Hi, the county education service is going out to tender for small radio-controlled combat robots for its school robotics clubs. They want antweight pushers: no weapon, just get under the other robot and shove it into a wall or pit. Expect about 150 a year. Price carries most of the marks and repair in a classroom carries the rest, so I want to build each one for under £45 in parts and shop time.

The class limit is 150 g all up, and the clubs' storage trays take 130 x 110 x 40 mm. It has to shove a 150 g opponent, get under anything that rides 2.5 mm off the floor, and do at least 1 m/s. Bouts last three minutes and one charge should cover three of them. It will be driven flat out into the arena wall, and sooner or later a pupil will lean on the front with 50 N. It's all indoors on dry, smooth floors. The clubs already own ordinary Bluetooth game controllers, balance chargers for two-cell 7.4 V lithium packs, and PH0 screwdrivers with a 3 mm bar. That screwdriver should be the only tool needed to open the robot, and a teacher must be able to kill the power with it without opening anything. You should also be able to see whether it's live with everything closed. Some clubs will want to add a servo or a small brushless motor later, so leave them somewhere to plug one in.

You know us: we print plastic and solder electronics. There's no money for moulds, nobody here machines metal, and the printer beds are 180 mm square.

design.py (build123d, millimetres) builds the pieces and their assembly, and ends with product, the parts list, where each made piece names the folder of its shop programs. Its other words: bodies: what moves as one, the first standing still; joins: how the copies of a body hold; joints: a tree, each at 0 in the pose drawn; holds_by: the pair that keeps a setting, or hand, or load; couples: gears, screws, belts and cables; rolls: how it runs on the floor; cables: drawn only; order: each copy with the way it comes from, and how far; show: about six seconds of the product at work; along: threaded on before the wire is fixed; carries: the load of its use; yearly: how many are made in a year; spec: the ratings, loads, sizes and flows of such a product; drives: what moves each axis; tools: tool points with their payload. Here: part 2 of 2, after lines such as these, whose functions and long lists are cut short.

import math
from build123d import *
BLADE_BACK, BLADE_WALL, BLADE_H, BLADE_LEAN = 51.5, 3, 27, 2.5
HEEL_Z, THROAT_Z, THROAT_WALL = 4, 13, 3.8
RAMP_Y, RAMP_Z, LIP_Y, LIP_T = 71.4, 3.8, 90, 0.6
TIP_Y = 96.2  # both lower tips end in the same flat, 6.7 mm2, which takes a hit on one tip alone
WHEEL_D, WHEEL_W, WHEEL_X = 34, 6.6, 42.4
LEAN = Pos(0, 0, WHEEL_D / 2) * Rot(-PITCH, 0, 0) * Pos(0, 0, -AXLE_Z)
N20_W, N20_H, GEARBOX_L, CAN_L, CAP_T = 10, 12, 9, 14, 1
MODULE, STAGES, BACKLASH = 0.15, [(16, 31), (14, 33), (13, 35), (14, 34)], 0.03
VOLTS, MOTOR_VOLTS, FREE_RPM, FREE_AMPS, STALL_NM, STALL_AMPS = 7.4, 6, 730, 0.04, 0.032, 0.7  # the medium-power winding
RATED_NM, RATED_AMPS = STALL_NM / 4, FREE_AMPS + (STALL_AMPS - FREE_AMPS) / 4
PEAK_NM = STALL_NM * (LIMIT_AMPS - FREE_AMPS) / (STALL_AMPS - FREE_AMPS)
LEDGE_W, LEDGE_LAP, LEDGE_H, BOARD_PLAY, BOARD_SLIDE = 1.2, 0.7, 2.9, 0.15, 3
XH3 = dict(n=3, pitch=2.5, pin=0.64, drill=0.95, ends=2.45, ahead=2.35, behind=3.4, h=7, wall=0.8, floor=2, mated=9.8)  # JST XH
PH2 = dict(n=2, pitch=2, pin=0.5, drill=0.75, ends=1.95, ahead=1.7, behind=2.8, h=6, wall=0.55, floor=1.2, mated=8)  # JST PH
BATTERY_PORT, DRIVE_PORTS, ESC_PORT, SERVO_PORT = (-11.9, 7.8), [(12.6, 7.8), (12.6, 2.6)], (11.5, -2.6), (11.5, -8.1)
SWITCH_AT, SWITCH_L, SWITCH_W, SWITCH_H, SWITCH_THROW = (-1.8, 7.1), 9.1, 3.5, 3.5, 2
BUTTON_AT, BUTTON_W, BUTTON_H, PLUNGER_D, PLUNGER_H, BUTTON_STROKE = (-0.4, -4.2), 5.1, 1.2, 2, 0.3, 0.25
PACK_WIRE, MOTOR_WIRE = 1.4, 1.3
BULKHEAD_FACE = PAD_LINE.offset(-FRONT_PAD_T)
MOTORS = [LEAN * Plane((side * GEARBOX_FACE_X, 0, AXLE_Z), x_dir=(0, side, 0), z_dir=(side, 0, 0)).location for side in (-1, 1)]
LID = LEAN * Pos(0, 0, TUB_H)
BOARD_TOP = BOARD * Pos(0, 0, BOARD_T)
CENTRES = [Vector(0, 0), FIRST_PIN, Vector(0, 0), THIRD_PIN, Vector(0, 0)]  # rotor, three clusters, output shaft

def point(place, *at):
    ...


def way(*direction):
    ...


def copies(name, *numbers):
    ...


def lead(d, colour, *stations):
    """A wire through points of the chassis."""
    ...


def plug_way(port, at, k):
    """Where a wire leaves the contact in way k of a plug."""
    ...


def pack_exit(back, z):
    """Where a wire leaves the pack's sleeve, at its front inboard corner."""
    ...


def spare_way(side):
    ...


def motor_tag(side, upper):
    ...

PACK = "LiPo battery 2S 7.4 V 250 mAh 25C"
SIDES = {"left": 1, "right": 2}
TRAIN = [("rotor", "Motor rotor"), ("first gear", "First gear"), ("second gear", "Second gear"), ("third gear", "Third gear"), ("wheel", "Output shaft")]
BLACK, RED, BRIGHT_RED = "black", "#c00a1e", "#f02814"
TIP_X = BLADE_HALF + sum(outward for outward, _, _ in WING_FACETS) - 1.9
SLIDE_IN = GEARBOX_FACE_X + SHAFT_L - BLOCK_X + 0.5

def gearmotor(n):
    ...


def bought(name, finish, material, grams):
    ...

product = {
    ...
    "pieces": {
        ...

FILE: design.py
        "Battery socket pin": bought("JST B3B-XH-A socket 3 A", "tin", "brass", 0.03),
        "Drive socket": bought("JST B2B-PH-K socket 2 A", "white plastic", "PA6", 0.08),
        "Drive socket pin": bought("JST B2B-PH-K socket 2 A", "tin", "brass", 0.015),
        "Brushless socket": bought("JST B3B-PH-K socket 2 A", "white plastic", "PA6", 0.1),
        "Brushless socket pin": bought("JST B3B-PH-K socket 2 A", "tin", "brass", 0.015),
        "Servo header": bought("pin header 1 x 3, 2.54 mm, 3 A", "black plastic", "PA6", 0.06),
        "Servo header pin": bought("pin header 1 x 3, 2.54 mm, 3 A", "tin", "brass", 0.04),
        "Balance plug": bought("JST XHP-3 plug with crimp contacts 3 A", "white plastic", "PA6", 0.2),
        "Balance plug contact": bought("JST XHP-3 plug with crimp contacts 3 A", "tin", "phosphor bronze", 0.05),
        "Motor plug": bought("JST PHR-2 plug with crimp contacts 2 A", "white plastic", "PA6", 0.08),
        "Motor plug contact": bought("JST PHR-2 plug with crimp contacts 2 A", "tin", "phosphor bronze", 0.03),
        "Battery": bought(PACK, "#0a8cf0 plastic", "lithium polymer", 15),
        "Discharge plug": bought("JST RCY plug 3 A", "#e81414 plastic", "PA6", 0.4),
    },
    "bodies": {
        "chassis": ["Chassis-1"],
        **{f"{side} {body}": [f"{piece}-{n}"] for side, n in SIDES.items() for body, piece in TRAIN[:-1]},
        **{f"{side} wheel": [f"Output shaft-{n}", f"Hub-{n}", f"Tyre-{n}"] for side, n in SIDES.items()},
        "slider": ["Power slider-1"],
        "plunger": ["Pair plunger-1"],
    },
    "joins": [
        *[[f"Hub-{n}", f"Output shaft-{n}", "press"] for n in (1, 2)],
        # The socket's walls take the torque; the end wall stops the motor outward, and the lid's saddle inward, 0.4 before the wheel's boss would rub
        *[[f"Gearbox frame-{n}", "Chassis-1", "press"] for n in (1, 2)],
        *[[copy, "Control board-1", "solder"] for copy in ["Power switch-1", "Pair button-1", "Status LED-1", *copies("Battery socket pin", 1, 2, 3),
                                                          *copies("Drive socket pin", 1, 2, 3, 4), *copies("Brushless socket pin", 1, 2, 3), *copies("Servo header pin", 1, 2, 3)]],
        # The plugs are held by the friction lock of their housings and contacts, and pull out by hand
        ["Balance plug-1", "Battery socket-1", "press"], *[[f"Motor plug-{n}", f"Drive socket-{n}", "press"] for n in (1, 2)],
        # The board itself is the spring that passes the detent; lifting its inboard front corner frees it
        ["Control board-1", "Chassis-1", "snap"],
        ["Front pad-1", "Lid-1", "glue"], ["Top pad-1", "Lid-1", "glue"],
        *[[copy, "Chassis-1", "glue"] for copy in copies("Side pad", 1, 2, 3, 4)],
        # The pack lifts out for charging; the side pads and the lid's two pads cage it, and its spare plug hangs on its leads
        ["Battery tape-1", "Chassis-1", "glue"], ["Battery-1", "Battery tape-1", "rests"], ["Discharge plug-1", "Chassis-1", "rests"],
    ],
    "joints": [
        *[{"name": f"{side} {body}", "type": "hinge", "on": "chassis", "moves": f"{side} {body}", "axis": [-1, 0, 0],
           "at": point(MOTORS[n - 1], centre.X, centre.Y, 0 if body == "wheel" else -GEARBOX_L / 2)} for side, n in SIDES.items() for (body, _), centre in zip(TRAIN, CENTRES)],
        # A detent inside the switch keeps the slider at either end; a dome inside the button returns the plunger
        {"name": "power", "type": "slide", "on": "chassis", "moves": "slider", "at": point(BOARD_TOP, *SWITCH_AT, SWITCH_H / 2), "axis": [-1, 0, 0], "range": [0, SWITCH_THROW],
         "holds_by": ["Power switch-1", "Power slider-1"]},
        {"name": "pair", "type": "slide", "on": "chassis", "moves": "plunger", "at": point(BOARD_TOP, *BUTTON_AT, BUTTON_H), "axis": way(0, 0, -1), "range": [0, BUTTON_STROKE],
         "holds_by": ["Pair button-1", "Pair plunger-1"]},
    ],
    "couples": [{"follows": f"{side} {TRAIN[k][0]}", "drive": f"{side} {TRAIN[k + 1][0]}", "ratio": -gear / pinion, "between": [f"{TRAIN[k][1]}-{n}", f"{TRAIN[k + 1][1]}-{n}"]}
                for side, n in SIDES.items() for k, (pinion, gear) in reversed(list(enumerate(STAGES)))],
    # Running torque is a quarter of stall at 6 V; the peak is what the bridge's current limit lets through, three times what the tyre grips
    "drives": [{"joint": f"{side} wheel", "by": [f"Motor can-{n}", f"Motor rotor-{n}"], "rated": RATED_NM, "peak": round(PEAK_NM, 3),
                "speed": round(6 * FREE_RPM * VOLTS / MOTOR_VOLTS), "brake": False} for side, n in SIDES.items()],
    "rolls": {"along": [0, 1, 0], "wheels": [[f"{side} wheel", f"Tyre-{n}"] for side, n in SIDES.items()]},
    "tools": [{"on": "Chassis-1", "at": point(LEAN, 0, RAMP_Y, RAMP_Z), "payload_kg": 0.15}],
    # Rails. Battery: 7.4 V (8.4 full), 6.25 A at most, by the balance lead to the battery socket. The pack has no guard of its own: on the board a protector
    #   opens its minus at 3.0 V on either cell or 5.8 A, and its plus passes a 2.6 A resettable fuse and a MOSFET that the slide switch works.
    #   The switch is the stop: it cuts every rail. 5 V, 1 A: step-down on the board, for the servo port. 3.3 V, 0.5 A, from the 5 V: radio and the bridges' reference.
    # Left motor: bridge U2 (3.7 A), socket Drive 2 (2 A), 26 AWG pair. The bridge holds a stall to 0.47 A; in a reversal at speed it chops to braking, and the motor's own voltage
    #   drives 0.9 A round it for a moment. Right motor: bridge U3, socket Drive 1, the same.
    # There are no brakes, encoders, sensors or fans. The brushless and servo ports and the pack's discharge plug are unused.
    "cables": [
        # Balance lead: minus, cell tap, plus; it passes ahead of the switch's slots
        lead(PACK_WIRE, BLACK, pack_exit(0.8, 10.4), (-2.1, 31.8, 11.2), (-7.9, 34.5, 13.1), (-15, 35.1, 15.4), (-21.5, 35.1, 17.1), (-27.3, 34.4, 17.3), (-32, 30.5, 18.4), (-33.8, 27.6, 18.2), (-34.9, 25.6, 16.4), plug_way(XH3, BATTERY_PORT, 0)),
        lead(PACK_WIRE, BLACK, pack_exit(0.8, 8.9), (-4.8, 32.5, 10.1), (-12.5, 34.6, 12), (-17.4, 35.1, 14), (-25, 33.6, 16), (-30, 30.2, 18.4), (-31.6, 27.7, 18.2), (-32.6, 25.7, 16.3), plug_way(XH3, BATTERY_PORT, 1)),
        lead(PACK_WIRE, BRIGHT_RED, pack_exit(0.8, 7.4), (-3, 30.8, 8.2), (-8.8, 31, 9.5), (-14.1, 32.2, 9.9), (-18.6, 33.7, 11), (-23, 33, 13.2), (-26.7, 31.2, 16.2), (-28.9, 28.3, 17.7), (-30.1, 25.8, 16.4), plug_way(XH3, BATTERY_PORT, 2)),
        # Discharge lead, looped along the front wall; under the lid it is tucked into the channel ahead of the bulkhead
        lead(PACK_WIRE, BRIGHT_RED, pack_exit(2.6, 10.3), (-1.3, 31.2, 13.3), (-0.4, 33.6, 16.2), (5.2, 35, 18.2), (12, 34.9, 18.2), (20, 34.7, 17.8), (28.5, 34.6, 15.8), (32.4, 34.3, 10.5), (31.2, 32.6, 5.2), (27.5, 31.9, 3.8), (24, 31.8, 3.8), spare_way(-1)),
        lead(PACK_WIRE, BLACK, pack_exit(0.8, 5.6), (-2, 33.8, 9.2), (-0.6, 35, 13.8), (6.6, 34.7, 15.8), (14.8, 34.5, 15.4), (22.3, 34.5, 14.8), (28, 34.5, 13), (30.4, 34.6, 9), (28.4, 34.5, 4.9), (24, 34.3, 3.8), spare_way(1)),
        # Left motor
        lead(MOTOR_WIRE, RED, plug_way(PH2, DRIVE_PORTS[0], 1), (-7.2, 24.9, 14.8), (-6.2, 24.4, 16.8), (-3.9, 22.9, 18.3), (-2.2, 19, 18.2), (-4.5, 14.1, 16.6), (-7.7, 10.5, 17), (-10.4, 6.5, 14.2), (-10.9, 2.6, 11.8), motor_tag(-1, 1)),
        lead(MOTOR_WIRE, BLACK, plug_way(PH2, DRIVE_PORTS[0], 0), (-9.5, 24.9, 14.7), (-10.3, 24, 16.9), (-12.1, 21.3, 18.4), (-13, 16, 17.4), (-12.3, 10.9, 16.8), (-10.8, 6.1, 11.4), (-10.1, 2.7, 6.5), motor_tag(-1, -1)),
        # Right motor
        lead(MOTOR_WIRE, RED, plug_way(PH2, DRIVE_PORTS[1], 1), (-7.1, 20.2, 14.3), (-5.7, 21.1, 16.3), (-2.4, 21.8, 17.1), (2.1, 20.3, 16.1), (4.5, 16.4, 17), (3.3, 11.9, 17), (0.2, 6.8, 14.9), (1.7, 2.1, 13.1), (6.7, -0.8, 12), motor_tag(1, 1)),
        lead(MOTOR_WIRE, BLACK, plug_way(PH2, DRIVE_PORTS[1], 0), (-9.1, 19.4, 14.3), (-7.8, 18.9, 16.2), (-5.3, 18.8, 17.3), (-0.2, 19, 16), (3, 15, 14.6), (2.2, 10.7, 14.3), (0.9, 5.9, 10.4), (3.8, 0, 8.1), (7.6, -1.7, 5.8), motor_tag(1, -1)),
    ],
    "order": [
        {"put": ["Chassis-1"]},
        {"put": gearmotor(1), "path": [[SLIDE_IN, 0, 0], [30 * v for v in way(0, 0, 1)]]},
        {"put": gearmotor(2), "path": [[-SLIDE_IN, 0, 0], [30 * v for v in way(0, 0, 1)]]},
        {"group": "board", "steps": [
            {"put": ["Control board-1"]},
            *[{"put": parts, "from": way(0, 0, 1), "travel": 15} for parts in (
                ["Status LED-1"], ["Pair button-1", "Pair plunger-1"], ["Power switch-1", "Power slider-1"],
                ["Battery socket-1", *copies("Battery socket pin", 1, 2, 3)],
                ["Drive socket-1", *copies("Drive socket pin", 1, 2)], ["Drive socket-2", *copies("Drive socket pin", 3, 4)],
                ["Brushless socket-1", *copies("Brushless socket pin", 1, 2, 3)], ["Servo header-1", *copies("Servo header pin", 1, 2, 3)])]]},
        {"put": ["@board"], "path": [[BOARD_SLIDE * v for v in way(0, 1, 0)], [30 * v for v in way(0, 0, 1)]]},
        {"group": "lid", "steps": [
            {"put": ["Lid-1"]},
            {"put": ["Front pad-1"], "from": way(*BULKHEAD_FACE.z_dir), "travel": 10},
            {"put": ["Top pad-1"], "from": way(0, 0, -1), "travel": 15}]},
        *[{"put": parts, "from": way(0, 0, 1), "travel": 30} for parts in (
            ["Motor plug-1", *copies("Motor plug contact", 1, 2)], ["Motor plug-2", *copies("Motor plug contact", 3, 4)],
            *[[copy] for copy in copies("Side pad", 1, 2, 3, 4)], ["Battery tape-1"], ["Battery-1"], ["Discharge plug-1"], ["Balance plug-1", *copies("Balance plug contact", 1, 2, 3)],
            ["@lid"], copies("Lid screw", 1, 2, 3))],
        # The wheels go on last, when the lid's saddles back the motors
        *[{"put": [f"Hub-{n}", f"Tyre-{n}"], "from": [2 * n - 3, 0, 0], "travel": 15} for n in (1, 2)],
    ],
    "show": [
        {"move": {"power": SWITCH_THROW}, "seconds": 0.4},
        {"light": True, "seconds": 0.2},
        {"move": {"pair": BUTTON_STROKE}, "seconds": 0.2},
        {"move": {"pair": 0}, "seconds": 0.2},
        {"move": {"roll": 80}, "seconds": 1.3},
        {"move": {"roll": -40}, "seconds": 1.2},
        {"move": {"roll": 140}, "seconds": 1},
        {"move": {"roll": 0}, "seconds": 1.5},
    ],
    # An opponent of the same class rides up on the scoop
    "carries": [{"on": ["Chassis-1"], "newtons": 1.5}],
    # Loads: a head-on hit at full speed, stopped in 1 mm, on the throat or on the tips; the pack against the bulkhead in that hit; and a hand that leans on the blade.
    "spec": {"grams": 110, "volts": VOLTS, "size": [2 * (WHEEL_X + WHEEL_W), 112, WHEEL_D],
             "loads": [{"on": "Chassis-1", "newtons": 140, "way": [0, -1, 0], "at": point(LEAN, 0, BLADE_BACK + THROAT_WALL, THROAT_Z)},
                       *[{"on": "Chassis-1", "newtons": 70, "way": [0, -1, 0], "at": point(LEAN, side * TIP_X, TIP_Y, 1)} for side in (-1, 1)],
                       {"on": "Lid-1", "newtons": 40, "way": [0, 1, 0], "at": point(LID, *BULKHEAD_FACE.origin)},
                       {"on": "Chassis-1", "newtons": 50, "way": [0, 0, -1], "at": point(LEAN, 0, BLADE_BACK + BLADE_LEAN + BLADE_WALL / 2, BLADE_H)}]},
}
